Hello,

We supply machine builders with ready-made feeding units, which they set at the head of their own assembly machines. We now need a self-contained feeding cell: a SCARA arm of 400 mm reach with a feeder for loose parts, all on one cabinet. Their products change every few weeks, so a new part should mean a new program, not new tooling. We expect to take 120 cells a year.

The parts are small mouldings and turned pieces of up to 30 g, tipped in by hand, 2 kg at a time. The cell must pick 30 a minute, turn them to any heading and set them down within 0.2 mm. The next machine takes them 855 mm above the floor, at least 320 mm behind the cabinet. Some builders will fit their own grippers, so the arm must carry 3 kg at the tool and lift through 150 mm.

The cell may take 850 x 700 mm of floor and 2 m of height; the hand-over, the screen and cables may overhang. It should weigh less than 200 kg, roll to another line and then stand firm. The halls are dry, with 230 V single-phase sockets for 10 A and compressed air at 0.5 MPa.

The builder puts a fence round it. The stop must also work from the fence's gate and follow ISO 13849-1, and the tool must not sink when the power goes.

We can pay about 25,000 euros a cell, and no more than 40,000 euros once for tooling. We understand that you have your own sheet-metal, welding, machining and assembly shops, and regular suppliers of castings, forgings, mouldings, extrusions, springs, printed parts, circuit boards, coatings and drives.

Please send us a proposal.

Kind regards,
Purchasing, feeding systems

The designer's answer:

**What thirty loose parts a minute ask for**

1. **Pace.** Each part gets 2 s. An 8 mm suction cup seals on 6.4 mm: 32 mm² x 0.08 N/mm² = 2.6 N. With friction 0.5 and a factor of 2, a 30 g part bears 0.5 x (2.6/0.06 - 9.8), or just over 16 m/s². A 280 mm transfer then takes 2√(0.28/16) = 0.26 s, and an 85 mm lift 0.15 s. Two transfers and four lifts take 1.1 s, which leaves 0.9 s for suction, picture and shaking.

2. **Feeder.** A vibrating bowl needs its track reworked for each part. A shaken flat tray under a camera needs only a program, so it wins. A 25 mm lens 825 mm above the tray's floor sees about 290 x 218 mm on a 2/3 inch sensor; the tray's pocket is 220 x 184.

3. **Where the arm stands.** Hung over the tray, the arm would reach all of it, but would stand between camera and parts. It therefore stands on the deck, right of the tray, 336 mm from the tray's centre. The price is that its 400 mm doesn't cover the tray's far end.

4. **Hand-over.** The shoulder is 167 mm ahead of the deck's rear edge, so a point 320 mm behind that edge is 487 mm away. The arm can't reach it. A 150 mm belt does, and ends 364 mm behind the deck.

5. **Height.** A 140 mm riser lifts the arm. The cup then travels from 959 down to 809 mm above the floor; the tray's rim is at 869 and its floor at 849. Without the riser, the raised cup couldn't pass the rim.

**An arm that carries 3 kg and sets down within 0.2 mm**

6. **Shoulder and elbow.** A planetary gear with 5 arc minutes of play would give 0.58 mm at 400 mm, so both joints take 50:1 strain-wave units with cross-roller bearings. With the second arm estimated at 6 kg and 4 kg at the shaft, the stretched arm has about 1.3 kg m²; motor and wave generator, geared 50:1, add about 0.2. At 16 m/s² (40 rad/s²) that needs 60 N m; the 200 W drive gives 75 at its peak. The elbow, with about 0.24 kg m² in all at 16/0.175 = 91 rad/s², needs about 22 N m and has 34.

7. **Lift and roll on one shaft.** A carriage with a turning head would put a motor on the moving end. A 16 mm ball-screw spline keeps both motors off it, and its 11 mm bore takes the vacuum tube. Lifting 4 kg at 16 m/s² needs 4 x 25.8 = 103 N, and about 160 N more to spin up nut, pulleys and motor; the drive gives 380 N at its peak. Turning a 3 kg, 120 mm gripper by half a turn in 0.26 s needs about 1 N m of the 2.1 rated.

8. **Belts.** The roll runs through 48/20 x 60/20 = 7.2:1. At its 6.2 N m peak the last belt pulls 6.2/0.0287 = 216 N. A 9 mm belt bears 180 N, so this one is 15 mm wide, for 300 N; the others stay at 9.

9. **Castings and cover.** Base, first arm and second-arm chassis are sand-cast A356: patterns cost less than three die-casting dies. The one mould goes to the arm's ABS cover, whose curved shape can't be folded.

**Shaking parts, not the cell**

10. **Tray.** Sliding guides would wear, so the tray floats on four rubber mounts of 27 N/mm. The moving 1.7 kg works against a feeder body of about 7.4 kg, an effective 1.4 kg: √(108,000/1.4)/2π = 44 Hz. Four upright voice coils drive it there, and two side coils move parts inward. The tray is milled white acetal.

11. **Hopper.** A magnet shakes a stainless chute on two packs of five 0.8 mm leaves, slanted by 20°. One leaf as stiff as a pack would be 1.37 mm thick and stressed 1.7 times as much. Two steel counterweights bring the reaction mass nearer the line of throw.

**A cabinet that rolls, stands and stops**

12. **Frame.** Twelve 40 x 2 mm steel tubes are welded into a 700 x 550 mm cabinet. The 12 mm steel deck takes M8 threads over 1.5 diameters. Four 60 kg casters carry the cell; levelling feet then lift it off them.

13. **Stop.** A station outside the gate holds a stop and the only reset, and takes the gate switch in series. Two monitored contactors cut the servo drivers, hopper, tray and belt. Vacuum stays on, so that parts are held.

14. **Cables.** One conduit arches from base to second arm. Eleven leads and three 4 mm air tubes fill 139/256 = 54 % of its 16 mm bore. Motors and signals have different plugs at the base, so they can't be swapped.

**Bought:** servos, strain-wave units, screw spline, belts, bearings, coils, magnet, camera, lights, gear motor, controller, computer, monitor and safety parts.

**Making**

- Tubes, flat bars, posts and the camera's angle bracket: sawn.
- Sheets, deck, conveyor legs, motor plates and feeder plates: laser-cut, and folded where needed.
- Shafts, rollers, pulleys, collars and tool holder: turned.
- Nut holder, idler housing, clamps and tray: milled.
- Castings: milled on their seats. The first arm lies on its faced top while the shoulder's seat is cut, so that its axes are parallel.
- Belt guard: sintered PA12.

**Assembly and service**

1. Weld and coat the cabinet; fit feet, casters, electrics, doors and deck.
2. Build the arm from the base outward. Set the shoulder sensor's gap to 0.5 mm.
3. Fit the idler and spline pulley before the screw shaft; the ball nut never leaves its shaft.
4. Tension the belts by the slotted motor plates and idler housing, then close the cover.
5. Mount conveyor, feeder and hopper. Set the magnet's 1 mm gap with a feeler before the chute goes on.
6. Raise the posts, light and camera; wire, test the earth and calibrate.

**Check against the brief**

- New parts without tooling: met for parts that the 8 mm cup can hold, missed for others, which need their own gripper. The buyer has to be asked for samples of these.
- 400 mm reach: met, 225 + 175 mm. Only 69 % of the tray can be picked: its left fifth is out of reach and the chute overhangs its right edge. The side coils bring parts in, at the cost of extra shakes.
- 30 parts a minute: to be tested; 0.9 s is left for seeing and shaking.
- Any heading: met, ±360°. Stroke: 150 mm from stop to stop, so missed by the clearance that the controller must keep at both ends. The lower collar must be clamped further down the shaft, where 21 mm are free.
- 0.2 mm: to be tested. One pixel is about 0.12 mm. The belt adds its own error on the way to the hand-over; whether 0.2 mm applies there too is a question for the buyer.
- 3 kg at the tool: peak drive forces suffice, but with two transfers every 2 s the shoulder's effective torque is 60√(0.53/2) = 31 N m, against 25 rated. At full stroke the shaft bends at least 0.5 mm at 16 m/s², so heavy grippers must settle or run slower. With 3 kg the controller therefore keeps to 9 m/s²: that makes 34√(0.71/2) = 20 N m, and costs 0.18 s a cycle in the transfers and 0.19 s in the lifts.
- 2 kg of parts in the hopper: missed for plastic mouldings. Even filled level up to its open mouth, the chute would hold only 322 x 122 x 44 mm = 1.7 litres, which takes 2 kg only of metal parts. Its sides and back must become taller. Feed rate to be tested.
- Hand-over: met, 855 mm high; the belt runs level to 338 mm out at its shortest setting.
- Floor: met, 777 x 590 mm over the feet and the plugs behind the arm's base. The arm itself can swing out further, inside the fence. The brief doesn't allow that, so the controller's work zone must keep it within 850 x 700 mm, unless the buyer agrees to more. Height: met, 1,785 mm.
- Mass: estimated at 160 kg, to be weighed.
- Rolls and stands firm: casters carry 240 kg together; firmness to be tested.
- Supply: met, about 6.5 A; air at 0.5 MPa.
- Stop: two channels; the performance level is to be verified.
- Tool must not sink: met once the brakes grip; the drop until then is to be tested. The lift's brake holds the ball nut against 153 N, but alone it would let 4 kg screw the shaft down if the roll drive's drag is below 39 N x 16 mm/2π = 0.1 N m. The roll motor therefore has the same brake, which gives 0.32 x 7.2 = 2.3 N m at the shaft. One lead and one output of the controller feed both, with 12 W. The brake makes the motor 34 mm longer, so the cover's crown is 30 mm higher than the bare motor would need.
- Price: not costed, neither the cell at 120 a year nor patterns and mould against 40,000 euros; quotes must come first. Sand castings, laser-cut parts, belts and a single mould serve it.
- Monitor clear of the arm: missed. The pole stands 326 mm from the shoulder's axis, and the arm with a 120 mm gripper sweeps 400 + 60 = 460 mm; only the controller's work zone keeps it off pole and monitor. Before release the pole must move off the deck, to a bracket ahead of it, so that arm and gripper reach neither. The bracket, the way of the monitor's leads and a new hanger for the mains cord, which now hangs on the pole, have still to be worked out; the model doesn't have them.


design.py (build123d, millimetres) builds the pieces and their assembly, and ends with product, the parts list, where each made piece names the folder of its shop programs. Its other words: bodies: what moves as one, the first standing still; joins: how the copies of a body hold; joints: a tree, each at 0 in the pose drawn; stops: copies that meet at the end of a range; loops: pins that close a linkage; couples: gears, screws, belts and cables; cables: drawn only; order: each copy with the way it comes from, and how far; show: about six seconds of the product at work; along: threaded on before the wire is fixed; beside: lies by the product; bends: pressed aside as the other moves; yearly: how many are made in a year; spec: the ratings, loads, sizes and flows of such a product; drives: what moves each axis; tools: tool points with their payload; unit: two parts of one bought reducer or screw. Part 1 of 7:

FILE: design.py
"""Flexible feeding cell: a 400 mm SCARA arm, a tray feeder with hopper, a belt and a camera on a wheeled cabinet."""

import math
from functools import cache

from build123d import *


# ------------------------------------------------------------------ standard sizes
PITCH = {2.5: 0.45, 3: 0.5, 4: 0.7, 5: 0.8, 6: 1.0, 8: 1.25, 10: 1.5, 12: 1.75, 16: 2.0}
CLEAR = {3: 3.4, 4: 4.5, 5: 5.5, 6: 6.6, 8: 9, 12: 13.5}
COUNTERBORE = {3: 6.5, 4: 8, 5: 9.5, 6: 11, 8: 15}
CAP_HEAD = {3: (5.5, 2.5), 4: (7, 3), 5: (8.5, 4), 6: (10, 5), 8: (13, 6), 10: (16, 8)}  # ISO 4762: head, key
BUTTON_HEAD = {3: (5.7, 2), 4: (7.6, 2.5), 5: (9.5, 3), 6: (10.5, 4)}  # ISO 7380
SUNK_HEAD = {4: (8.96, 2.5), 5: (11.2, 3), 6: (13.44, 4), 8: (17.92, 5)}  # ISO 10642
HEX_NUT = {4: (7, 3.2), 6: (10, 5.2), 8: (13, 6.8), 12: (18, 10.8)}  # ISO 4032: across flats, height
WASHER = {3: (7, 3.2, 0.5), 4: (9, 4.3, 0.8), 5: (10, 5.3, 1), 6: (12, 6.4, 1.6), 8: (16, 8.4, 1.6)}  # ISO 7089
LARGE_WASHER = {4: (12, 4.3, 1), 6: (18, 6.4, 1.6)}  # ISO 7093
KEY_W, KEY_SHAFT, KEY_IN_SHAFT, KEY_IN_HUB = 2, 8, 1.2, 1  # DIN 6885 A: a 2 x 2 key in an 8 mm shaft
STANDOFF_D, CLINCH_SHANK, CLINCH_BODY = 7.1, (5.4, 0.9), (7.9, 2)  # self-clinching standoffs, and nuts M4
DRILL_POINT = 140
LEAD_IN, EDGE_BREAK = 0.5, 0.5
DOWEL_PLAY, DOWEL_TRAVEL = 0.04, 1  # of two dowels, the second goes into a slot that points at the first
SEAT_GRIP, JOURNAL_GRIP = 0.01, 0.008  # interference of a bearing in its seat and on its shaft
CUT = Mode.SUBTRACT
UNIT = {"x": Vector(1, 0, 0), "y": Vector(0, 1, 0), "z": Vector(0, 0, 1)}
CENTRE = ((0, 0),)


def polar(r, angle, about=(0, 0)):
    return about[0] + r * math.cos(math.radians(angle)), about[1] + r * math.sin(math.radians(angle))


def bolt_circle(d, angles, about=(0, 0)):
    """Places on a circle: at the angles given, or so many at even steps."""
    return [polar(d / 2, a, about) for a in ([360 * k / angles for k in range(angles)] if isinstance(angles, int) else angles)]


def corners(dx, dy, about=(0, 0)):
    return [(about[0] + sx * dx, about[1] + sy * dy) for sx, sy in ((1, 1), (-1, 1), (-1, -1), (1, -1))]


def both_sides(x, y):
    return [(x, y), (x, -y)]


# ------------------------------------------------------------------ sketches
def oblong(x0, x1, y0, y1, r=0):
    with BuildSketch() as s, Locations(((x0 + x1) / 2, (y0 + y1) / 2)):
        if r:
            RectangleRounded(abs(x1 - x0), abs(y1 - y0), r)
        else:
            Rectangle(abs(x1 - x0), abs(y1 - y0))
    return s.sketch


def rounds(d, at=CENTRE):
    with BuildSketch() as s, Locations(*at):
        Circle(d / 2)
    return s.sketch


def slots(width, travel, at, angle=0):
    with BuildSketch() as s, Locations(*at):
        SlotCenterToCenter(travel, width, rotation=angle)
    return s.sketch


def dowel_slot(d, dowels):
    """Width, travel, place and angle of the slot for the second dowel."""
    (x0, y0), (x1, y1) = dowels
    return d + DOWEL_PLAY, DOWEL_TRAVEL, (x1, y1), math.degrees(math.atan2(y1 - y0, x1 - x0))


def hexagon(across, at=CENTRE):
    with BuildSketch() as s, Locations(*at):
        RegularPolygon(across / 2, 6, major_radius=False)
    return s.sketch


def outline(points, r=0):
    """A polygon, with its corners rounded if r is given."""
    turn = sum(a[0] * b[1] - b[0] * a[1] for a, b in zip(points, [*points[1:], points[0]]))
    with BuildSketch() as s:
        Polygon(*(points if turn > 0 else points[::-1]), align=None)
        if r:
            fillet(s.vertices(), r)
    return s.sketch


def around(circles, grow=0):
    """The taut outline round circles (x, y, r) that are listed anticlockwise."""
    circles = [(x, y, r + grow) for x, y, r in circles]
    normals = [math.degrees(math.atan2(b[1] - a[1], b[0] - a[0]) - math.acos((a[2] - b[2]) / math.dist(a[:2], b[:2]))) for a, b in zip(circles, circles[1:] + circles[:1])]
    with BuildSketch() as s:
        with BuildLine():
            for k, (x, y, r) in enumerate(circles):
                arrive, leave, after = normals[k - 1], normals[k], circles[(k + 1) % len(circles)]
                ThreePointArc(*(polar(r, arrive + (leave - arrive) % 360 * part, (x, y)) for part in (0, 0.5, 1)))
                Line(polar(r, leave, (x, y)), polar(after[2], leave, after[:2]))
        make_face()
    return s.sketch


def sharp(sketch):
    """The corners of a sketch at which its edges don't run smoothly into each other."""
    ways = lambda v: [e % k for e in sketch.edges() for k in (0, 1) if (e @ k - Vector(v)).length < 1e-4]
    return [v for v in sketch.vertices() if abs(Vector.dot(*ways(v))) < 0.99]


# ------------------------------------------------------------------ features, for use inside a BuildPart
def plane_at(level, along):
    """Sketch plane across an axis; its coordinates are the two other axes in the order x, y, z."""
    return {"x": Plane.YZ.offset(level), "y": Plane.XZ.offset(-level), "z": Plane.XY.offset(level)}[along]


def pad(sketch, start, end, along="z", mode=Mode.ADD, taper=0):
    faces = (plane_at(start, along) * sketch).faces()
    way = UNIT[along] * math.copysign(1, end - start)
    extrude([f if f.normal_at().dot(way) > 0 else -f for f in faces], abs(end - start), taper=taper, mode=mode)


def pocket(sketch, start, end, along="z", taper=0):
    pad(sketch, start, end, along, CUT, taper)


def boss(d, start, end, at=CENTRE, along="z", taper=0):
    pad(rounds(d, at), start, end, along, taper=taper)


def bore(d, start, end, at=CENTRE, along="z"):
    pocket(rounds(d, at), start, end, along)


def seat(level, at=(0, 0), along="z", way=1):
    """A place on a face, with its z axis along (way = 1) or against the axis."""
    return Location(Plane(plane_at(level, along).from_local_coords(at), z_dir=UNIT[along] * way))


def turned(profile, mode=Mode.ADD, places=(Location(),)):
    """A profile of (radius, height) points, revolved about the z axis of each place."""
    shape = Solid.revolve((Plane.XZ * outline(profile)).face(), 360, Axis.Z)
    add([shape.moved(place) for place in places], mode=mode)


def point_length(d):
    return d / 2 / math.tan(math.radians(DRILL_POINT / 2))


def tap_drill(m, pitch=None):
    return round((m - (pitch or PITCH[m])) * 20) / 20


def run_out(m):
    return 2 * PITCH[m]


def drilled(d, face, depth, at=CENTRE, along="z"):
    """A blind hole with the drill's point; the sign of depth gives its way."""
    turned([(0, 0), (d / 2, 0), (d / 2, abs(depth)), (0, abs(depth) + point_length(d))], CUT, [seat(face, p, along, math.copysign(1, depth)) for p in at])


def tapped(m, face, depth, at=CENTRE, along="z"):
    """A blind thread, drilled deeper than it is tapped."""
    r, deep = tap_drill(m) / 2, abs(depth) + run_out(m)
    turned([(0, 0), (m / 2, 0), (m / 2, abs(depth)), (r, abs(depth)), (r, deep), (0, deep + point_length(2 * r))], CUT, [seat(face, p, along, math.copysign(1, depth)) for p in at])


def countersink(d, face, way, at=CENTRE, along="z", inner=0):
    """A 90 degree cone that opens to d at the face."""
    turned([(0, 0), (d / 2, 0), (inner / 2, (d - inner) / 2), *([(0, (d - inner) / 2)] if inner else [])], CUT, [seat(face, p, along, way) for p in at])


def lead_in(d, face, way, at=CENTRE, along="z"):
    countersink(d + 2 * LEAD_IN, face, way, at, along, inner=d - 0.2)


def slot_for_dowel(width, travel, at, angle, depth):
    """In the underside, at z = 0."""
    pocket(slots(width, travel, [at], angle), 0, depth)


def edges_at(part, level, axis=Axis.Z):
    return part.edges().filter_by_position(axis, level - 0.01, level + 0.01)


def break_rim(part, *levels):
    """Chamfers the outline of the flat face at each level."""
    flats = [max(part.faces().filter_by(Plane.XY).filter_by_position(Axis.Z, level - 0.01, level + 0.01), key=lambda f: f.bounding_box().diagonal) for level in levels]
    chamfer([e for f in flats for e in f.outer_wire().edges()], EDGE_BREAK)


def thread(d, start, end, at=CENTRE, along="z", male=False, pitch=None):
    """Entries for the "threads" of a piece."""
    return [{"male": male, "d": d, "pitch": pitch or PITCH[d], "from": list(plane_at(start, along).from_local_coords(p)),
             "to": list(plane_at(end, along).from_local_coords(p))} for p in at]


# ------------------------------------------------------------------ sizes: the arm's axes
DECK_Z = 750
SHOULDER_AT = (241, 108)
FIRST_LINK, SECOND_LINK = 225, 175
BASE_HEADING, SHOULDER_POSE, ELBOW_POSE, LIFT_POSE = 180, -27, 38.5, -2
SHOULDER_RANGE, ELBOW_RANGE, ROLL_RANGE, STROKE = 132, 150, 360, 150
GEAR_RATIO, SCREW_LEAD = 50, 16
CASTING_STOCK, CAST_FILLET = 2.5, 2.5
THREAD_DEPTH = dict(panel=7.1, flange=8.7, dog=7.5, motor=9.1, elbow_motor=8.1, tower=12.1, pillar=9.1, cover=6.8)

# Riser
RISER_H, RISER_PLATE_T, RISER_TUBE, RISER_WALL, RISER_R, RISER_VENT = 140, 10, 100, 5, 10, 40

# Base; x points forward, z = 0 is its underside
BASE_H, BASE_R, BASE_BORE, BASE_DRAFT = 143, 60, 92, 1
FOOT_HALF, FOOT_T, FOOT_R = (70, 76), 15, 10
BASE_BOLTS = corners(55, 64)
BASE_DOWELS, BASE_DOWEL, BASE_DOWEL_DEPTH = both_sides(0, 69), (6, 16), 9
BASE_SLOT = dowel_slot(BASE_DOWEL[0], BASE_DOWELS)
BASE_WALL = 10
BOX_WALL, BOX_FACE, BOX_HALF, BOX_R, BOX_ROOF = 13, -124, 52, 10, 17  # the box for the harness
BOX_STOCK = 2
BOX_WINDOW = (-26, 26, 20, 108, 7)
BOX_SCREWS = corners(33, 40, (0, 66))
BASE_GLAND_AT, GLAND_THREAD, GLAND_PITCH, GLAND_HEX, CONDUIT_D = (-106, 0), 25, 1.5, 30, 20  # the first arm on its bumper is 6 clear of the conduit
HARNESS_WAY = 22  # from the gland down to the window
SHOULDER_STOP_R = 75
SHOULDER_BUMPERS = bolt_circle(2 * SHOULDER_STOP_R, (157, -157))
FLANGE_T, FLANGE_SPIGOT, FLANGE_RIM, FLANGE_SEAT = 10, 4, 2, 6.5
FLANGE_SCREWS = bolt_circle(106, (30, 90, 150, 210, 270, 330))
PANEL_T = 4
BASE_PANEL = (-39, 39, 12, 120, 5)
MAIN_SOCKET, MAIN_SOCKET_AT, SOCKET_FLAT, SOCKET_THREAD_L, SOCKET_NUT = 28, (-6, 41), 13, 12, (32, 5)  # a flat on its thread clocks it
SIGNAL_SOCKET_AT, SIGNAL_CUT, SIGNAL_EARS = (0, 70), (42, 11.5), 23.52  # D-sub, shell size 3 (IEC 60807)
SIGNAL_REAR, SIGNAL_FRONT, SIGNAL_DEEP, SIGNAL_FLANGE_T, SIGNAL_HOOD = (41.3, 10.7), (38.4, 7.9), 7, 1, 38  # its two shells
JACK_POST, JACK_THREAD, PLUG_EAR_T = (4.75, SIGNAL_DEEP - SIGNAL_FLANGE_T), 5, 4  # across flats and height; the plug's two screws lock it to the posts
SIGNAL_SCREWS = bolt_circle(2 * SIGNAL_EARS, 2, SIGNAL_SOCKET_AT)
USER_SOCKET, AIR_THREAD = 12, 5
BASE_AIR, BASE_USER_SOCKET, BASE_EARTH = [(-18, 98), (-6, 98), (6, 98)], (18, 90), (20, 54)

# Origin sensors. The shoulder's stands in the open on the base's roof, under a flat dog; the elbow's sees the flat top of its stop pin, the roll's the side of a screw's head
SENSOR_D, SENSOR_PITCH, SENSOR_L, SENSOR_GAP, SENSOR_NUT = 5, 0.5, 25, 0.5, (7, 2.5)
SHOULDER_SENSOR_AT, ELBOW_SENSOR_ANGLE = (-72, 0), 160
SHOULDER_DOG, DOG_T, DOG_SCREWS = (-78, -55.5, -11, 11, 2), 4, both_sides(-59.5, 6)
ROLL_SENSOR_ANGLE, ROLL_SENSOR_Z, ROLL_SENSOR_FLAT, ROLL_DOG_R = -125, 54, (42.2, 48), 22  # flat: radius on the tower, and lower end

# Strain-wave units of size 25 and 17; z = 0 is the flexspline's flange
GEARS = {
    25: dict(d=110, high=32, ring=26, race=88, spline=85, cup=62, outer=bolt_circle(102, 12), m=4, hub=28, shaft=14, seal=93, collar=(20, 8)),
    17: dict(d=80, high=28, ring=22, race=62, spline=60, cup=42, outer=bolt_circle(74, 12), m=3, hub=20, shaft=8, seal=64, collar=(12, 5)),
}
BESIDE_FLATS = [a + b for a in (0, 90, 180, 270) for b in (-15, 15)]
GEARS[25].update(inner=bolt_circle(77, BESIDE_FLATS), inner_seal=65)
GEARS[17].update(inner=bolt_circle(54, BESIDE_FLATS), inner_seal=45)
FLEX_FLANGE, CORD, GROOVE_W, GROOVE_DEPTH, WAVE_T, WAVE_HUB = 3, 1.5, 2.1, 1.15, 6, 7

# Servo motors with 60 and 40 mm flanges; z = 0 is the flange, the shaft points to +z
MOTORS = {
    60: dict(long=70, pilot=50, pilot_h=3, circle=70, shaft=14, step=17, out=30, ear=6, core=32),
    40: dict(long=52, pilot=30, pilot_h=2.5, circle=46, shaft=8, step=10, out=25, ear=5, core=20),
}
BRAKE_L, RESOLVER_L, TAIL_D, TAIL_PLAY, SHAFT_FLAT, PLUG_OUT = 34, 20, 6, 0.04, 0.5, 5
STEP_L, PULLEY_KEY_L, MOTOR_KEY_Z = 7, 16, 8  # each hub stops on the shaft's step
RESOLVER_ROTOR, BRAKE_DISC = (20, -10, -4), (22, -19, -11)  # diameter, and ends from the unit's face
TAIL_PILOT, TAIL_PILOT_H, TAIL_PILOT_BORE = 22, 2, 15  # H7/h6: centres each resolver, and the brake, on what it is screwed to
RESOLVER_SCREWS, BRAKE_SCREWS = [(15, 0), (-15, 0)], [(0, 15), (0, -15)]
MOTOR_BOLTS = {60: bolt_circle(MOTORS[60]["circle"], (45, 135, 225, 315)), 40: bolt_circle(MOTORS[40]["circle"], (45, 225))}

# First arm; z = 0 is its top
ARM_PLAN = [(0, 0, 65), (FIRST_LINK, 0, 48)]
ARM_STEP, ARM_LEDGE, ARM_HUB_DEPTH, ARM_TIP_DEPTH, ARM_SLOPE, ARM_DRAFT = 5, 4, 31, 21, (90, 176), 3
ARM_HUB_WALL, ARM_TIP_POCKET, ARM_TOP_TAPER, ARM_SEAM_D, ARM_SEAM = 10, 12, 15, 114, (1, 0.5)
ARM_CELLS, ARM_CELL_TOP = [(96, 156, 5, 42, 8), (96, 156, -42, -5, 8)], -10
ARM_LUG, ARM_LUG_END = (SHOULDER_STOP_R - 12, SHOULDER_STOP_R + 11, -16, 16, 3), -50
DOG_SEAT, DOG_SEAT_Z = (-68, -52, -45, 45), 1.5 - ARM_HUB_DEPTH  # a milled flat under the hub
ELBOW_STOP_R = 56
ELBOW_BUMPER, ELBOW_BUMPER_SEAT = (FIRST_LINK - ELBOW_STOP_R, 0), -12  # screwed on from below
ELBOW_GEAR_BOLTS, ARM_RECESS = [(FIRST_LINK + x, y) for x, y in GEARS[17]["outer"]], 4.5
SHOULDER_SLEEVE = (28, 10, 5)  # diameter, screw, and height of the bush under its head: the arm's cast underside passes 6 above
ELBOW_PIN, ELBOW_PIN_FOOT, ELBOW_PIN_CORE, ELBOW_PIN_THREAD = (22, 8, 14), (19, 2.5), 14, 10  # diameter, screw and height; its hexagon; its steel core
ARM_Z = BASE_H + FLANGE_T + GEARS[25]["high"] + ARM_HUB_WALL

# Second-arm chassis; the origin is on the elbow axis in its underside
SHAFT_AT = (SECOND_LINK, 0)
GEAR_FACE, BOSS_FACE, BOSS_D = -1, -3, 68
CHASSIS_Z = GEARS[17]["high"] - ARM_TIP_POCKET - GEAR_FACE
CHASSIS_PLAN = [(*SHAFT_AT, 50), (-27, 27, 30), (-74, 27, 30), (-74, -27, 30), (-27, -27, 30)]
RIM_Z, RIM_LAND, RIM_W, CHASSIS_TAPER, FLOOR_Z, SEAT_Z = 22, 3, 8.5, 25, 8, 10
TOWER_Z, TOWER_OD, TOWER_ID, TOWER_ARC = 103, 84, 68, (-130, 95)
TOWER_SCREWS, TOWER_DOWELS = bolt_circle(76, (85, 20, -50, -120), SHAFT_AT), bolt_circle(76, (52, -85), SHAFT_AT)
DOWEL_DEPTH = 7
HOLDER_SLOT, HOLDER_SLOT_DEPTH = dowel_slot(4, TOWER_DOWELS), 10
CHASSIS_LUG, CHASSIS_LUG_END = (44, 64, -15.5, 15.5, 3), -14
ELBOW_SENSOR_AT, CHASSIS_EARTH = polar(ELBOW_STOP_R, ELBOW_SENSOR_ANGLE), (-82, -16)
ROLL_MOTOR_AT, IDLER_AT, LIFT_MOTOR_AT = (52, 23.5), (106, 23.5), (100, -22.5)
LIFT_ROOM, LIFT_ROOM_AT = (20, 32), (LIFT_MOTOR_AT[0], LIFT_MOTOR_AT[1] - 12)  # milled out of the tub's wall, 2 clear of the lift's resolver
TOOLING_HOLES, TOOLING_D = [(-44, 0), (128, -10)], 6  # reamed with the seats underneath; they locate the casting while its top is cut
MOTOR_PLATE_T, ROLL_PLATE_Z, HARNESS_Z = 5, 73, 72
ROLL_PILLARS, HARNESS_PILLARS, PILLAR_D, PILLAR_DRAFT = [(42, -7), (62, -7), (24, 37)], both_sides(-57, 33), 10, 1.5
IDLER_FEET = 17.5
IDLER_SCREWS = [(IDLER_AT[0] + dx, IDLER_AT[1]) for dx in (-IDLER_FEET, IDLER_FEET)]
ELBOW_SEAT_D, IDLER_SEAT = 66, (30, 24)
TUB_END, COVER_SCREWS = 130, both_sides(-27, 51)
NOSE_SCREW, NOSE_PAD_R, NOSE_PAD_W, NOSE_PAD_Z = (0, 28), 49.25, 12, 34
COVER_LUG, COVER_LUG_Z, COVER_LUG_BEVEL = (IDLER_AT[0] - 5, IDLER_AT[0] + 5, 41.5, 52), 47, 3.5  # as cast
COVER_LUG_FACE = 49  # milled: it keeps the cover's wall off the idler pulley

# Cover of the second arm, in the chassis' frame
COVER_WALL, COVER_DRAFT, COVER_R, COVER_REAR, COVER_REAR_R, COVER_EDGE_R = 2.5, 1, 52, -47, 45, 8
CROWN_AT, CROWN_LONG_R, CROWN_CROSS_R = (80, 205), 260, 90  # some 3 clear of the roll's resolver, which stands on its brake
SKIRT_PLAN = [(120, 40, 11), (-27, 28, 30.5), (-76, 28, 30.5), (-76, -28, 30.5), (-27, -28, 30.5), (120, -40, 11)]
SKIRT_Z, SKIRT_FRONT_Z, SKIRT_SLOPE_X, SKIRT_EDGE_R = 79, 66, (-48, 140), 3
SKIRT_RUN_OUT = (0, 110, -65, 65)  # here the ledge narrows to nothing, and its blend with it
HOOD_Z, HOOD_SLOPE = (120, 300, 310), 5
HOOD_FRONT = {"foot": [(*SHAFT_AT, 42), (132, 26, 6), (132, -26, 6)], "top": [(*SHAFT_AT, 36), (134, 21, 6), (134, -21, 6)]}
HOOD_REAR = {"foot": [(150, 22, 8), (107, 12, 9), (107, -12, 9), (150, -22, 8)], "top": [(146, 17, 8), (112, 9, 9), (112, -9, 9), (146, -17, 8)]}
COVER_BLEND, HOOD_BLEND = 1.5, 2  # inside corners: where the crown meets shelf and hood, and between the hood's two steps
COVER_COVE = COVER_WALL / 2  # within, at the roots of the screws' grooves
HOOD_HOLE, HOOD_EDGE_R = 40, 4  # too small for a hand, and 160 mm above the nearest belt (ISO 13857)
COVER_WINDOW, COVER_GROOVE, COVER_GROOVE_Z = (-99, -49.5, -40, 40, 14), 7, 26
HARNESS_PLATE = (-102, -50, -43, 43, 16)
ARM_GLAND_AT, ARM_AIR, ARM_USER_SOCKET = (-69, 0), [(-71, 31), (-84, 26), (-93, 14)], (-86, -22)

# The harness fills 54 % of the conduit's 16 mm bore. Both glands grip it alike: three air tubes in a ring of leads
AIR_TUBE, LEAD_RING, TUBE_RING = 4, 16, 6
LEADS = {"user": 3, "brake": 2.5, "lift motor": 3.5, "roll motor": 3.5, "elbow motor": 3.5, "elbow resolver": 3, "roll resolver": 3, "lift resolver": 3,
         "roll sensor": 2, "elbow sensor": 2, "earth": 2}
LEAD_AT = dict(zip(LEADS, bolt_circle(LEAD_RING, [200 + 360 * k / len(LEADS) for k in range(len(LEADS))])))
TUBES_AT = bolt_circle(TUBE_RING, (60, 180, 300))

# Ball-screw spline, 16 mm with an 11 mm bore
SHAFT_D, SHAFT_BORE, SHAFT_L = 16, 11, 375
NUT_D, NUT_FLANGE_D, NUT_FLANGE_T, NUT_RING_L, NUT_CORE_D = 48, 64, 6, 21, 36
NUT_SCREWS, NUT_PULLEY_SCREWS = (bolt_circle(d, range(30, 360, 60)) for d in (56, 26))
SPLINE_NUT_BOLTS = [(SECOND_LINK + x, y) for x, y in NUT_SCREWS]
SPLINE_NUT, BALL_NUT = (-14, 36), (-19, 21)  # ends of the turning parts, from the flange's face
HOLDER_T = 14
HOLDER_LUGS = [(134, -1), (134, -21)]
HOLDER_PLAN = [(*SHAFT_AT, TOWER_OD / 2), *((x, y, 8) for x, y in HOLDER_LUGS)]
LIFT_PLATE_Z = TOWER_Z + HOLDER_T
LIFT_PLATE = [(79, -43.5), (121, -43.5), (127, -29), (147, -29), (147, 6), (79, 6)]
GUIDE_PINS, GUIDE_PIN, GUIDE_PLAY = [(130, -11), (143, -11)], (4, 12), 0.06  # the lift motor's plate slides on them, and can't swivel
ROLL_PLATE = [(32, -14), (73, -14), (73, 44.5), (16, 44.5), (16, 29), (27, 21)]
TENSION, TENSION_SLOT = 3, 5.5
COLLAR_D, COLLAR_T, SLIT, DAMPER_D, DAMPER_T, THRUST_T = 35, 10, 1.5, 30, 3, 1
COLLAR_SCREW, COLLAR_SEAT, COLLAR_NOTCH = (12.8, COLLAR_T / 2), 5, 9
NUT_SPIGOT, SPIGOT_SEAT, PULLEY_BORE, PULLEY_RECESS = (20, 2), 2.5, 17, 3.5

# Pulleys and belts of 3 mm pitch, GT3: a 9 mm belt bears 180 N, and the roll's last, which pulls 216 N at its peak, is 15 wide and bears 300
BELT_PITCH, BELT_W, BELT_T, TOOTH_L, TOOTH_GROOVE, TOOTH_SINK, PULLEY_FLANGE = 3, 9, 1.5, 10, 2, 0.25, 1.5
WIDE_BELT_W, WIDE_TOOTH_L = 15, 16
TOOTH_MOUTH, MOUTH_OUT = 3, 1  # a wider cut eases the tips of the teeth
TEETH = {"small": 20, "idler": 48, "wide": 20, "spline": 60, "lift": 36, "nut": 44}
PULLEY_HUB_D, PULLEY_HUB_L, PULLEY_NOSE, PULLEY_LIP = 17, 6.5, (11, 1), 2
PULLEY_SET_Z = TOOTH_L + PULLEY_FLANGE + PULLEY_HUB_L / 2
IDLER_H, IDLER_D, IDLER_FOOT, IDLER_BEARINGS = 22, 24, 5, (3, 16)
IDLER_BEARING, IDLER_SHOULDER, IDLER_HEAD, KEY_HOLE = (8, 19, 6, 11.5), 16, (10.5, 2), 4.5  # bearing 698
IDLER_SPACER_L, IDLER_KEY_L, IDLER_THREAD = IDLER_BEARINGS[1] - IDLER_BEARINGS[0] - IDLER_BEARING[2], 20, 8.5
IDLER_PLAN = (-IDLER_FEET - 7, IDLER_FEET + 7, -13, 13, 10)
SECOND_STAGE_Z = SEAT_Z + IDLER_H + PULLEY_NOSE[1] + PULLEY_FLANGE
FIRST_STAGE_Z = SECOND_STAGE_Z + WIDE_TOOTH_L + PULLEY_FLANGE
IDLER_SHAFT_Z = SEAT_Z + IDLER_BEARINGS[0]
IDLER_KEY_Z, IDLER_SHAFT_END = SECOND_STAGE_Z + 5 - IDLER_SHAFT_Z, FIRST_STAGE_Z + TOOTH_L - 0.5 - IDLER_SHAFT_Z
LIFT_BELT_Z = TOWER_Z + BALL_NUT[1] + PULLEY_FLANGE
MOTOR_PULLEY_NOSE = LIFT_BELT_Z - LIFT_PLATE_Z - STEP_L
SPLINE_PULLEY_HUB = SECOND_STAGE_Z - BOSS_FACE - SPLINE_NUT[1]
SPLINE_PULLEY_H = SPLINE_PULLEY_HUB + WIDE_TOOTH_L

# Tool; z = 0 is the end of the shaft
SHAFT_END_Z = LIFT_BELT_Z + TOOTH_L + THRUST_T + DAMPER_T + COLLAR_T + STROKE + LIFT_POSE - SHAFT_L
TOOL_D, TOOL_TOP, TOOL_BOTTOM, TOOL_SET_Z, NOZZLE_SET_Z = 40, 24, -12, 13, -6.5
NOZZLE_STEM, NOZZLE_D, NOZZLE_END, NOZZLE_BORE, CUP_END = 10, 12, -50, 3, -67  # the stem's bore also passes the tube's fitting
NOZZLE_WAIST, NOZZLE_TIP, NOZZLE_THREAD_L, NOZZLE_STEP = (-28, 8), (5, 6), 5.5, -30
BARB_D, BARB_NECK = 5.8, 3  # holds the cup


# ------------------------------------------------------------------ sizes: cabinet
WIDTH, DEPTH, FRAME_Z, DECK_T = 700, 550, 70, 12
TUBE, TUBE_WALL, TUBE_R = 40, 2, 4
FRAME_TOP, DECK_PLAN = DECK_Z - DECK_T, (-WIDTH / 2, WIDTH / 2, -DEPTH / 2, DEPTH / 2, TUBE_R)
OPEN_X, OPEN_Y, OPEN_Z = WIDTH / 2 - TUBE, DEPTH / 2 - TUBE, (FRAME_Z + TUBE, FRAME_TOP - TUBE)  # the openings between the tubes
LEG_X, LEG_Y, FRONT = (WIDTH - TUBE) / 2, (DEPTH - TUBE) / 2, -DEPTH / 2
SKIN_T, SKIN_BACK, FLOOR_T, CABINET_FLOOR = 1.5, 4, 2, 104
DECK_SCREW_Y = (-150, 0, 150)
DECK_SCREWS = [(x, y) for x in (-LEG_X, LEG_X) for y in DECK_SCREW_Y]
RIVET_NUT = {6: (9, 14), 8: (11, 17)}  # hole, length
DOOR_T, DOOR_DEEP, DOOR_GAP, DOOR_SPLIT, DOOR_BOTTOM, DOOR_H = 1.5, 20, 3, 4, 2.6, 583
DOOR_W = OPEN_X - DOOR_GAP - DOOR_SPLIT / 2
DOOR_LIP, LIP_PLAY = 14, 0.5  # the left door's lip lies behind the right door, so that the latch locks both
PIVOT_IN, PIVOT_BACK, PIVOT_D, PIVOT_L = 18, 11, 8, 4  # hidden pin hinges
PIVOT_X, DOOR_SWING = OPEN_X - DOOR_GAP - PIVOT_IN, 110
STAY_W, STAY_T, STAY_PIN_L, STAY_STUD_L = 15, 2, 6, 4  # a slotted stay ends each door's swing
STAY_EYE, STAY_PIN, DOOR_EARTH, DOOR_EARTH_L = 80, (120, 19), 40, 8  # from the hinge, along the door and inward
LATCH_AT, LATCH_FACE, LATCH_CUT, LATCH_DEEP, LATCH_SQUARE, LATCH_SCREWS = (51, 391), (31, 90), (24, 78), 18, 8, both_sides(0, 26)
LATCH_PLAY = 0.5
MULLION = (40, 4)  # stops both doors and keeps the latch
CATCH_AT = (-11.5, 600)
CORNER_PLATE, CORNER_T = (-125, 15, -15, 52, 5), 6  # from the leg's axis
CASTER_AT, CASTER_TRAIL, CASTER_STEM, WHEEL_D, FOOT_D, WELD_NUT = (-92, 34), 18, 20, 50, 80, (19, 10)
SIDE_HOLE_D, LEFT_HOLE = 36, (-150, 360)
STOP_AT, MAIN_SWITCH_AT, STOP_THREAD, BUTTON_DEEP = (-130, 655), (-110, 560), 22, 45
STATION, STATION_AT, STATION_BUTTONS, STATION_GLAND_L = (68, 106, 53), (-270, 570), both_sides(0, 22), 20
STATION_WALL, STATION_LID, STATION_LEAD_D, STATION_LEAD_Z = 3, 12, 7, 18  # the lid counts with the buttons' nuts
STATION_SOCKET, STATION_SOCKET_AT, STATION_COIL = 16, (-270, 250), (-60, 450, 135, 5)  # the coil's middle, radius and turns
MAIN_SWITCH, CORD_AT, AIR_INLET_AT, AIR_INLET_THREAD = (48, 50), (-40, 640), (-270, 340), 14
ENTRY_AT, ENTRY_THREAD, ENTRY_OUT, ENTRY_IN = (108, 650), 50, 20, 14
ENTRY_BORES = dict(motors=(10, -12, 7), resolvers=(9, 1, 11), vacuum=(4, 13, 7), monitor=(6, -14, -7), video=(5, -4, -5), earth=(3, 7, -1),
                   keyboard=(3, 3, -13), mouse=(3, 13, -8))  # diameter and place
FAN_AT, FAN, FAN_SCREWS = (170, 220), (120, 25), corners(52.5, 52.5, (170, 220))
VENTS = [(y, z) for y in (60, 150) for z in range(170, 271, 12)]
FAN_SLOTS = [(FAN_AT[0], FAN_AT[1] + dz) for dz in range(-42, 43, 12)]
VENT_SLOT = (6, 70)

# Electrical panel and the units on the floor
BOARD_PANEL, BOARD_PANEL_T, PANEL_STUDS, STANDOFF_L = (-285, 285, 380, 670, 5), 2, corners(255, 130, (0, 525)), 20
DIN_Z, DIN_L, DIN_SCREWS, EARTH_AT = 570, 560, (-240, 0, 240), (238, 430)
DIN_UNITS = {  # along the rail: middle, width, height, depth
    "Breaker": (258, 36, 85, 70), "Terminal block": (208, 60, 50, 45), "Contactor-1": (153, 45, 80, 85), "Contactor-2": (106, 45, 80, 85),
    "Safety relay": (68, 27, 100, 110), "Power supply": (21, 60, 125, 115), "Fuse terminals": (-49, 72, 60, 60), "Hopper controller": (-115, 55, 110, 95),
    "Belt driver": (-162, 35, 100, 80), "Light dimmer": (-197, 30, 100, 80), "Ethernet switch": (-229, 30, 100, 75), "Vacuum unit": (-260, 26, 90, 90),
}
FUSES = {"switch": 1, "light": 2.5, "camera": 1, "computer": 4, "fan": 1, "safety": 2, "belt": 4, "feeder": 6.3}  # amps of each 24 V branch, from the left
REGULATOR_AT, REGULATOR_SCREWS = (-200, 450), [(-225, 460), (-175, 460)]
CONTROLLER, CONTROLLER_AT = (355, 130, 195), (-100, -20)
COMPUTER, COMPUTER_AT = (160, 200, 70), (200, -45)
CONTROLLER_PORTS = dict(mains=-150, network=-115, stop=-80, control=-50, valves=-20, belt=15, hopper=50, resolvers=100, motors=140)
COMPUTER_PORTS = dict(supply=-60, network=-36, feeder=-12, video=12, keyboard=36, mouse=60)
CONTROLLER_PORT_Z, COMPUTER_PORT_Z, PORT_OUT, TERMINAL_PITCH, DIN_STEP = 140, 26, 8, 9, (13, 14)
CONTROLLER_SCREWS = corners(CONTROLLER[0] / 2 + 10, 45, CONTROLLER_AT)
COMPUTER_SCREWS = corners(COMPUTER[0] / 2 + 10, 70, COMPUTER_AT)
DECK_EARTH, HOPPER_EARTH, EARTH_THREAD, LOCK_WASHER, LUG_T, LUG_L = (280, -32), (-45, 62), 8.5, (8, 4.3, 0.6), 0.8, 16
FLOOR_EARTHS = [(280, 170), (290, -215), (-290, -215)]  # the frame's own stud, and one for each door's strap
FLOOR_NUTS = CONTROLLER_SCREWS + COMPUTER_SCREWS + FLOOR_EARTHS
DECK_HOLES, DECK_HOLE_D = [(128, 110), (-288, -120)], 26

# ------------------------------------------------------------------ sizes: posts, light and camera
POSTS, POST_D, POST_WALL, POST_L, POST_CAP_T = both_sides(-297, -222), 35, 3, 974, 1
CLAMP_HUB, CLAMP_H, CLAMP_T, CLAMP_EARS, CLAMP_EAR_R, CLAMP_LUG, CLAMP_FILLET = 52, 30, 20, 35, 9, (13, -39), 6
CLAMP_SCREW, CLAMP_SEAT, CLAMP_SLIT, FOOT_CLAMP_TURN = (-30, 10), 9, 2, -66
CLAMP_BORE = POST_D + 0.2  # slides on the plated tube until it is pinched
CLAMP_BOLTS = [(-CLAMP_EARS, 0), (CLAMP_EARS, 0)]
POST_FOOT_BOLTS = [polar(r, FOOT_CLAMP_TURN, post) for post in POSTS for r in (-CLAMP_EARS, CLAMP_EARS)]
CARRIER_BOLTS = [(x + dx, y) for x, y in POSTS for dx, _ in CLAMP_BOLTS]
CARRIER, CARRIER_Z, CARRIER_T = (-341, 135, -252, 252, 3), 1596, 6
CAMERA_AT, CAMERA_HOLE, LIGHT = (-85, 0), 36, (400, 26)
LIGHT_SCREWS = corners(188, 188, CAMERA_AT)
CAMERA, CAMERA_Z, LENS_L = (29, 42), 1674, 56
BRACKET_W, BRACKET_H, BRACKET_FOOT, BRACKET_T = 40, 110, 33, 8
BRACKET_SLOTS, BRACKET_TRAVEL, BRACKET_RECESS = [(-10, 91), (10, 91)], 21, 3.5
BRACKET_SCREWS = [(-11, -22), (11, -22)]
BRACKET_AT = (CAMERA_AT[0], CAMERA_AT[1] - CAMERA[0] / 2)
CAMERA_SCREW_Z = 1700
TIE_Z, POST_LEAD_D, POST_LEAD_ANGLE = (1527, 1246), 7, 70
WRAP_D, WRAP_T, WRAP_PITCH, WRAP_GAP = 13, 0.8, 26, 2.5
WRAPPED_D, WRAP_END_Z = WRAP_D - 2 * WRAP_T, 1505
WRAP_PATH = [(-89, -12, 1766), (-87, -40, 1777), (-86, -68, 1765), (-86, -80, 1735), (-97, -81, 1702), (-124, -80, 1686), (-162, -80, 1683), (-210, -85, 1681),
             (-267, -105, 1676), (-312, -125, 1663), (-341, -145, 1637), (-350, -160, 1604),
             (-340, -175, 1576), (-321, -185, 1562), (-298, -195, 1550),
             *((*polar((POST_D + WRAP_D) / 2 + 0.2, POST_LEAD_ANGLE, POSTS[0]), z) for z in range(TIE_Z[0] + 5, WRAP_END_Z - 1, -9))]

# ------------------------------------------------------------------ sizes: tray feeder; z = 0 is the top of its base plate
FEEDER_AT, ISOLATOR, FEEDER_BASE, FEEDER_BASE_T = (-78, 2), (20, 20), (-165, 165, -110, 110, 4), 8
FEEDER_FEET = corners(152, 96)
FEEDER, WALL_T, WALL_H, WALL_THREAD = (270, 220), 6, 69, 9
LONG_WALL_SCREWS, SHORT_WALL_SCREWS = (-110, 0, 110), (-80, 80)
WALL_SCREWS = [(x, s * (FEEDER[1] - WALL_T) / 2) for s in (-1, 1) for x in LONG_WALL_SCREWS] + [(s * (FEEDER[0] - WALL_T) / 2, y) for s in (-1, 1) for y in SHORT_WALL_SCREWS]
FEEDER_GLAND = (10, 22)
SHAKER_Z, SHAKER_T, SHAKER, SHAKER_WINDOW = 40, 8, (-127.5, 127.5, -102.5, 102.5, 6), (-92, 92, -68, 68, 12)
TRAY_STROKE, TRAY_SWAY, TRAY_POST_L = 2.5, 1, 20
TRAY_MOUNTS, MOUNT_D, MOUNT_PLATE, MOUNT_NUT = corners(108, 83), 25, 2, (10, 10)  # each 27 N/mm upright and 4 N/mm sideways
COILS, COIL_D, COIL_POT_H, COIL_FORMER, COIL_CAP, COIL_PLAY = corners(70, 80), 40, 29, (31, 26), 7, 1.5
SIDE_COILS, SIDE_YOKE, SIDE_BLADE, SIDE_HEAD = [((-102, 0), 0), ((0, -77), 90)], (50, 34), (40, 6), (16, 30)  # one pushes along x, one along y
SIDE_EARS = both_sides(0, 11)
SIDE_SCREWS = [polar(y, turn + 90, at) for at, turn in SIDE_COILS for _, y in SIDE_EARS]
TRAY_H, TRAY_STEP, TRAY_POCKET, TRAY_DEPTH, TRAY_SCREWS, TRAY_RECESS, TRAY_BEVEL = 23, 5, (-110, 110, -92, 92, 10), 20, corners(122, 97), 5, 3
DRIVER, DRIVER_T, DRIVER_Z, DRIVER_SCREWS = (-60, 60, -38, 38, 2), 1.6, 8, corners(55, 33)
DRIVER_PLUGS = dict(supply=(54, 13), data=(54, -6), backlight=(-57, 0))
COIL_PLUGS = corners(36, 32) + both_sides(0, 32)
BACKLIGHT, BACKLIGHT_Z, BACKLIGHT_T, BACKLIGHT_SCREWS = (-113, 113, -95, 95, 3), 55, 8, corners(80, 52)  # larger than the tray's floor
SPACER, SPACER_STUD = {3: (5.5, 6), 4: (7, 9)}, 6  # across flats, depth of the thread

# ------------------------------------------------------------------ sizes: hopper; z = 0 is the deck
HOPPER_AT, STAND, STAND_SCREWS, STAND_RECESS = (223, -30), (214, 76, 25), [(-30, 0), (30, 0)], 10
HOPPER_FEET = corners(62, 22)
LEAF_TILT, LEAF, LEAF_HOLES, LEAF_GRIP = 20, (50, 100, 0.8), 15, 8  # width, length, thickness
PACK, LEAF_SHIM_T = 5, 0.5  # two packs of five leaves ring at 57 Hz, and are driven at 50
LEAF_STEP = LEAF[2] + LEAF_SHIM_T
MASS_BAR, MASS_X, MASS_Z = (60, 35), (-88, 76), STAND[2] + ISOLATOR[1]
# The counterweights bring the mass' centre back and up toward the line of the throw, so that the whole floor of the chute feeds forward
COUNTERWEIGHT, COUNTERWEIGHT_T, COUNTERWEIGHT_SCREWS = (44, 134, 48, 153), 25, [(53, 56), (53, 71)]  # behind the magnet's gap, which stays open to a feeler
TOP_BAR, CHUTE_Z = (50, 20), 162
LEAF_CLAMP_T, LEAF_THREAD, HOPPER_THREAD, HOPPER_GAP, HOPPER_STROKE = 5, 10.3, {5: 10.5, 6: 12}, 1, 0.5
MAGNET_SCREWS, ARMATURE_X, CHUTE_SCREWS = [(-34, 0), (30, 0)], 42, [(-20, 0), (90, 0)]
MAGNET_TRAVEL = 3  # slots in the magnet's foot set the gap; its screws are reached through the top bar
CHUTE_X, CHUTE_W, CHUTE_H, CHUTE_T, CHUTE_CORNER_R, CHUTE_SEAM = (-200, 122), 125, 46, 1.5, 8, 0.3

# ------------------------------------------------------------------ sizes: conveyor; the origin is on the drive roller's axis
CONVEYOR_AT, ROLLER_SPAN, ROLLER_D, ROLLER_L, BAND_W, BAND_T = (-75, 172, 833), 445, 40, 152, 150, 2
CROWN = (0.25, 40)  # the rollers fall by so much over that length at each end, and keep the belt in the middle
RAIL_X, RAIL_T, RAIL_Y, RAIL_Z = 77, 10, (-25, 475), (-24, 36)
ROLLER_BEARING, ROLLER_SHOULDER, ROLLER_CLEAR = (10, 22, 6, 13.8), 13, 19  # bearing 6900
DRIVE_END, AXLE_D, AXLE_THREAD = 118, 12, 12
TAKE_UP, TAIL_TRAVEL, TAKE_UP_R, TAKE_UP_PLAY = (-8, 18, -6, 6), 8, 2.5, 0.2  # a jack screw draws each end of the axle along its rail
TAKE_UP_WINDOW = (ROLLER_SPAN + TAKE_UP[0] - TAIL_TRAVEL / 2 - TAKE_UP_R, ROLLER_SPAN + TAKE_UP[1] + TAIL_TRAVEL / 2 + TAKE_UP_R,
                  TAKE_UP[2] - TAKE_UP_PLAY / 2, TAKE_UP[3] + TAKE_UP_PLAY / 2, TAKE_UP_R)
BED_Y, BED_T, BED_SCREW_Y, BED_THREAD = (28, 412), 10, (120, 250, 380), 11.5
CONVEYOR_LEG_Y, CONVEYOR_LEG_T, CONVEYOR_LEG_TOP, CONVEYOR_FOOT = (-18, 98), 4, 14, 38
CONVEYOR_LEG_SCREWS, CONVEYOR_FOOT_SCREWS = [(40, 4), (84, 4)], [(26, -6), (26, 87)]
GEARMOTOR_AT, GEARMOTOR = (58, -50), (42, 120)
GEARMOTOR_SCREWS = bolt_circle(32, (45, 135, 225, 315), GEARMOTOR_AT)
DRIVE_BELT_X, GEARMOTOR_KEY_Z = 99, 6
PAN_Y, PAN_Z, PAN_H, PAN_T, PAN_SCREWS = (335, 475), -113, 103, 1.5, [(350, -17), (460, -17)]  # floor, right cheek and screws
GUARD_WALL, GUARD_DEEP, GUARD_R, GUARD_EAR, GUARD_SCREWS = 2, 31, 23, 4, [(-8, -35), (90, -32)]
BELTS = {
    "lift": [(LIFT_MOTOR_AT, "lift"), (SHAFT_AT, "nut")],
    "first": [(ROLL_MOTOR_AT, "small"), (IDLER_AT, "idler")],
    "second": [(IDLER_AT, "wide"), (SHAFT_AT, "spline")],
    "conveyor": [((0, 0), "lift"), (GEARMOTOR_AT, "lift")],
}

# ------------------------------------------------------------------ sizes: monitor and keyboard
POLE_AT, POLE_D, POLE_H, POLE_FLANGE = (303, -212), 45, 350, (90, 8)
POLE_SCREWS = bolt_circle(76, (60, 180, 300))
MONITOR_AT, MONITOR_TURN, MONITOR_TILT, MONITOR, SCREEN, MONITOR_BACK = (294, -303, 1066), -13, 13.5, (410, 334, 20), (376, 301), 42
VESA = corners(50, 50)  # VESA 100, M4
MONITOR_KEYS, MONITOR_KEY = [((MONITOR[0] + SCREEN[0]) / 4, y) for y in range(-140, -79, 15)], (6, 0.6)

MOUSE_AT, MOUSE_TURN, ADAPTER_AT, PLUG_AT = (283, -125), -50, (-259, -172), (260, -304, 299)
CORD_HANGS_AT, CORD_SWING = (226, -291, 758), 70
KEYBOARD_AT, KEYBOARD_TURN, KEYBOARD, KEY_PITCH = (0, -191), 4, (476, 138, 14, 22), 19


# ------------------------------------------------------------------ the arm: castings and cover
def slope(angle):
    return math.tan(math.radians(angle))


def inner_corners(part, level):
    """The edges at which something rises from, or hangs under, a flat face at that level."""
    flats = [f for f in part.faces().filter_by(GeomType.PLANE) if abs(f.normal_at().Z) > 0.999 and abs(f.center().Z - level) < 0.01]
    return [e for f in flats for e in f.edges() if any(part.part.is_inside(e @ 0.5 + f.normal_at() * 0.3 + (e % 0.5).cross(f.normal_at()) * side) for side in (-0.3, 0.3))]


def base_outside(stock=0):
    """Column, harness box and foot; stock lies on the faces that are milled."""
    flare = slope(BASE_DRAFT) * (BASE_H + stock)
    with BuildPart() as p:
        boss(2 * (BASE_R + flare), -stock, BASE_H + stock, taper=BASE_DRAFT)
        pad(oblong(BOX_FACE - BOX_STOCK - flare, 0, -BOX_HALF - flare, BOX_HALF + flare, BOX_R), -stock, BASE_H + stock, taper=BASE_DRAFT)
        pad(oblong(-FOOT_HALF[0], FOOT_HALF[0], -FOOT_HALF[1], FOOT_HALF[1], FOOT_R), -stock, FOOT_T, taper=BASE_DRAFT)
        fillet(inner_corners(p, FOOT_T), CAST_FILLET)
    return p.part


def base_hollow(stock=0):
    """The room for the motor and the harness, open underneath, and the flange's bore."""
    roof = BASE_H - BOX_ROOF
    with BuildSketch() as plan:
        Circle(BASE_R - BASE_WALL + 1)
        add(oblong(BOX_FACE + BOX_WALL - 1, -10, BOX_WALL - BOX_HALF - 1, BOX_HALF - BOX_WALL + 1, 8))
        fillet(sharp(plan), 10)
    with BuildPart() as p:
        pad(plan.sketch, -stock, roof, taper=BASE_DRAFT)
        fillet(edges_at(p, roof), CAST_FILLET)
        boss(BASE_BORE - 2 * stock, roof, BASE_H + stock, taper=2 * bool(stock))
    return p.part


@cache
def make_base():
    with BuildPart() as p:
        add(base_outside())
        add(base_hollow(), mode=CUT)
        pocket(oblong(-70, 70, -1, BASE_H + 1), BOX_FACE, BOX_FACE - 10, "x")
        pocket(oblong(*BOX_WINDOW), BOX_FACE, BOX_FACE + BOX_WALL + 3, "x")
        tapped(4, BOX_FACE, THREAD_DEPTH["panel"], BOX_SCREWS, "x")
        lead_in(BASE_BORE, BASE_H, -1)
        tapped(5, BASE_H, -THREAD_DEPTH["flange"], FLANGE_SCREWS)
        bore(SHOULDER_SLEEVE[1], BASE_H - BOX_ROOF, BASE_H, SHOULDER_BUMPERS)
        bore(SENSOR_D, BASE_H - BOX_ROOF, BASE_H, [SHOULDER_SENSOR_AT])
        bore(GLAND_THREAD, BASE_H - BOX_ROOF, BASE_H, [BASE_GLAND_AT])
        bore(HARNESS_WAY, BOX_WINDOW[3], BASE_H, [BASE_GLAND_AT])
        bore(CLEAR[8], 0, FOOT_T, BASE_BOLTS)
        drilled(BASE_DOWEL[0], 0, BASE_DOWEL_DEPTH, BASE_DOWELS[:1])
        slot_for_dowel(*BASE_SLOT, BASE_DOWEL_DEPTH)
    return p.part


def arm_casting(stock=0):
    """The first arm: a raised top, drafted flanks, an underside that rises toward the elbow, two cells and the stop lug."""
    far = FIRST_LINK + 60
    with BuildPart() as p:
        pad(around(ARM_PLAN), -ARM_STEP, -ARM_HUB_DEPTH, taper=ARM_DRAFT)
        pocket(outline([(ARM_SLOPE[0], -ARM_HUB_DEPTH), (ARM_SLOPE[1], -ARM_TIP_DEPTH), (far, -ARM_TIP_DEPTH), (far, -ARM_HUB_DEPTH)]), -70, 70, "y")
        pad(around(ARM_PLAN, -ARM_LEDGE), -ARM_STEP, stock, taper=ARM_TOP_TAPER)
        pad(oblong(*ARM_LUG), -ARM_HUB_DEPTH, ARM_LUG_END - stock, taper=ARM_DRAFT)
        for cell in ARM_CELLS:
            pocket(oblong(*cell), -ARM_HUB_DEPTH, ARM_CELL_TOP, taper=ARM_DRAFT)
        fillet(inner_corners(p, ARM_CELL_TOP) + inner_corners(p, -ARM_STEP) + inner_corners(p, -ARM_HUB_DEPTH), CAST_FILLET)
        pocket(rounds(GEARS[25]["d"] - 2 * stock), -ARM_HUB_DEPTH, -ARM_HUB_WALL - stock, taper=2 * bool(stock))
        if stock:
            fillet(inner_corners(p, -ARM_HUB_WALL - stock), CAST_FILLET)
    return p.part


@cache
def make_first_arm():
    with BuildPart() as p:
        add(arm_casting())
        break_rim(p, 0)
        bore(GEARS[17]["d"], 0, -ARM_TIP_POCKET, [(FIRST_LINK, 0)])
        lead_in(GEARS[25]["d"], -ARM_HUB_DEPTH, 1)
        lead_in(GEARS[17]["d"], 0, -1, [(FIRST_LINK, 0)])
        bore(CLEAR[4], 0, -ARM_HUB_WALL, GEARS[25]["outer"])
        bore(COUNTERBORE[4], 0, -ARM_RECESS, GEARS[25]["outer"])
        pocket(rounds(ARM_SEAM_D + ARM_SEAM[0]) - rounds(ARM_SEAM_D - ARM_SEAM[0]), 0, -ARM_SEAM[1])
        bore(3, -ARM_TIP_POCKET, -ARM_TIP_DEPTH, ELBOW_GEAR_BOLTS)
        bore(CLEAR[ELBOW_PIN[1]], 0, -ARM_HUB_DEPTH, [ELBOW_BUMPER])
        bore(COUNTERBORE[ELBOW_PIN[1]], ELBOW_BUMPER_SEAT, -ARM_HUB_DEPTH, [ELBOW_BUMPER])
        pocket(oblong(*DOG_SEAT), DOG_SEAT_Z, -ARM_HUB_DEPTH)
        tapped(3, DOG_SEAT_Z, THREAD_DEPTH["dog"], DOG_SCREWS)
    return p.part


@cache
def make_shoulder_dog():
    """Stands out behind the first arm's hub, and covers the whole face of the origin sensor."""
    with BuildPart() as p:
        pad(oblong(*SHOULDER_DOG), 0, DOG_T)
        bore(CLEAR[3], 0, DOG_T, DOG_SCREWS)
    return p.part


def pillar(sketch_of, foot, top, stock):
    """A drafted upright; sketch_of(grow) gives its outline."""
    pad(sketch_of(slope(PILLAR_DRAFT) * (top - foot)), foot, top + stock, taper=PILLAR_DRAFT)


def tower_outline(grow):
    with BuildSketch() as s:
        with BuildLine(mode=Mode.PRIVATE) as middle:
            CenterArc(SHAFT_AT, (TOWER_OD + TOWER_ID) / 4, TOWER_ARC[0], TOWER_ARC[1] - TOWER_ARC[0])
        SlotArc(middle.edge(), (TOWER_OD - TOWER_ID) / 2 + 2 * grow)
    return s.sketch


def tub_outline():
    """The chassis' hollow at the rim: it narrows into the tower, and goes round the bosses of the cover's screws."""
    with BuildSketch() as s:
        add(around(CHASSIS_PLAN, -RIM_W) & oblong(-SECOND_LINK, TUB_END, -COVER_R, COVER_R))
        add(around([(TUB_END - 10, 0, TOWER_ID / 2), (*SHAFT_AT, TOWER_ID / 2 - 1)]))
        add(slots(12, 10, [(x, y + math.copysign(4, y)) for x, y in COVER_SCREWS], 90), mode=CUT)
        add(slots(16, 16, [(ROLL_PILLARS[2][0], ROLL_PILLARS[2][1] + 8)], 90), mode=CUT)
        fillet(sharp(s), 3.6)
    return s.sketch


def cover_lug():
    """A rib on the tub's wall that rises past the rim; its bevel leads the cover's edge over it."""
    with BuildPart() as p:
        pad(oblong(*COVER_LUG), FLOOR_Z, COVER_LUG_Z, taper=PILLAR_DRAFT)
        chamfer(edges_at(p, COVER_LUG_Z).sort_by(Axis.Y)[-1], COVER_LUG_BEVEL)
        pocket(oblong(*COVER_LUG) - around(CHASSIS_PLAN, 1 - RIM_W), FLOOR_Z, RIM_Z)
    return p.part


def chassis_casting(stock=0):
    """The second arm's tub, with the open tower that carries the ball nut and the pillars for the plates."""
    with BuildPart() as p:
        pad(around(CHASSIS_PLAN), RIM_Z, RIM_Z - RIM_LAND, taper=2)
        pad(around(CHASSIS_PLAN, -RIM_LAND * slope(2)), RIM_Z - RIM_LAND, 0, taper=CHASSIS_TAPER)
        pad(oblong(*CHASSIS_LUG), 0, CHASSIS_LUG_END, taper=3)
        fillet(inner_corners(p, 0), CAST_FILLET)
        boss(BOSS_D + 1, 0, BOSS_FACE - stock, [(0, 0), SHAFT_AT], taper=20)
        pocket(tub_outline(), RIM_Z, FLOOR_Z, taper=3)
        pillar(lambda grow: around([(x, y, PILLAR_D / 2) for x, y in ROLL_PILLARS[:2]], grow), FLOOR_Z, ROLL_PLATE_Z, stock)
        pillar(lambda grow: rounds(PILLAR_D + 2 * grow, HARNESS_PILLARS), FLOOR_Z, HARNESS_Z, stock)
        fillet(inner_corners(p, FLOOR_Z), CAST_FILLET)
        boss(ELBOW_SEAT_D + 2, FLOOR_Z, SEAT_Z + stock, taper=30)
        pad(slots(IDLER_SEAT[0] + 2, IDLER_SEAT[1], [IDLER_AT]), FLOOR_Z, SEAT_Z + stock, taper=30)
        pillar(tower_outline, FLOOR_Z, TOWER_Z, stock)
        pillar(lambda grow: rounds(PILLAR_D + 2 * grow, ROLL_PILLARS[2:]), RIM_Z, ROLL_PLATE_Z, stock)
        pad(oblong(SECOND_LINK + TOWER_OD / 2, SECOND_LINK + NOSE_PAD_R + 2, -NOSE_PAD_W / 2, NOSE_PAD_W / 2), RIM_Z, NOSE_PAD_Z, taper=1)
        add(cover_lug())
    return p.part


ROLL_SENSOR_LINE = Pos(*SHAFT_AT) * Rot(0, 0, ROLL_SENSOR_ANGLE)
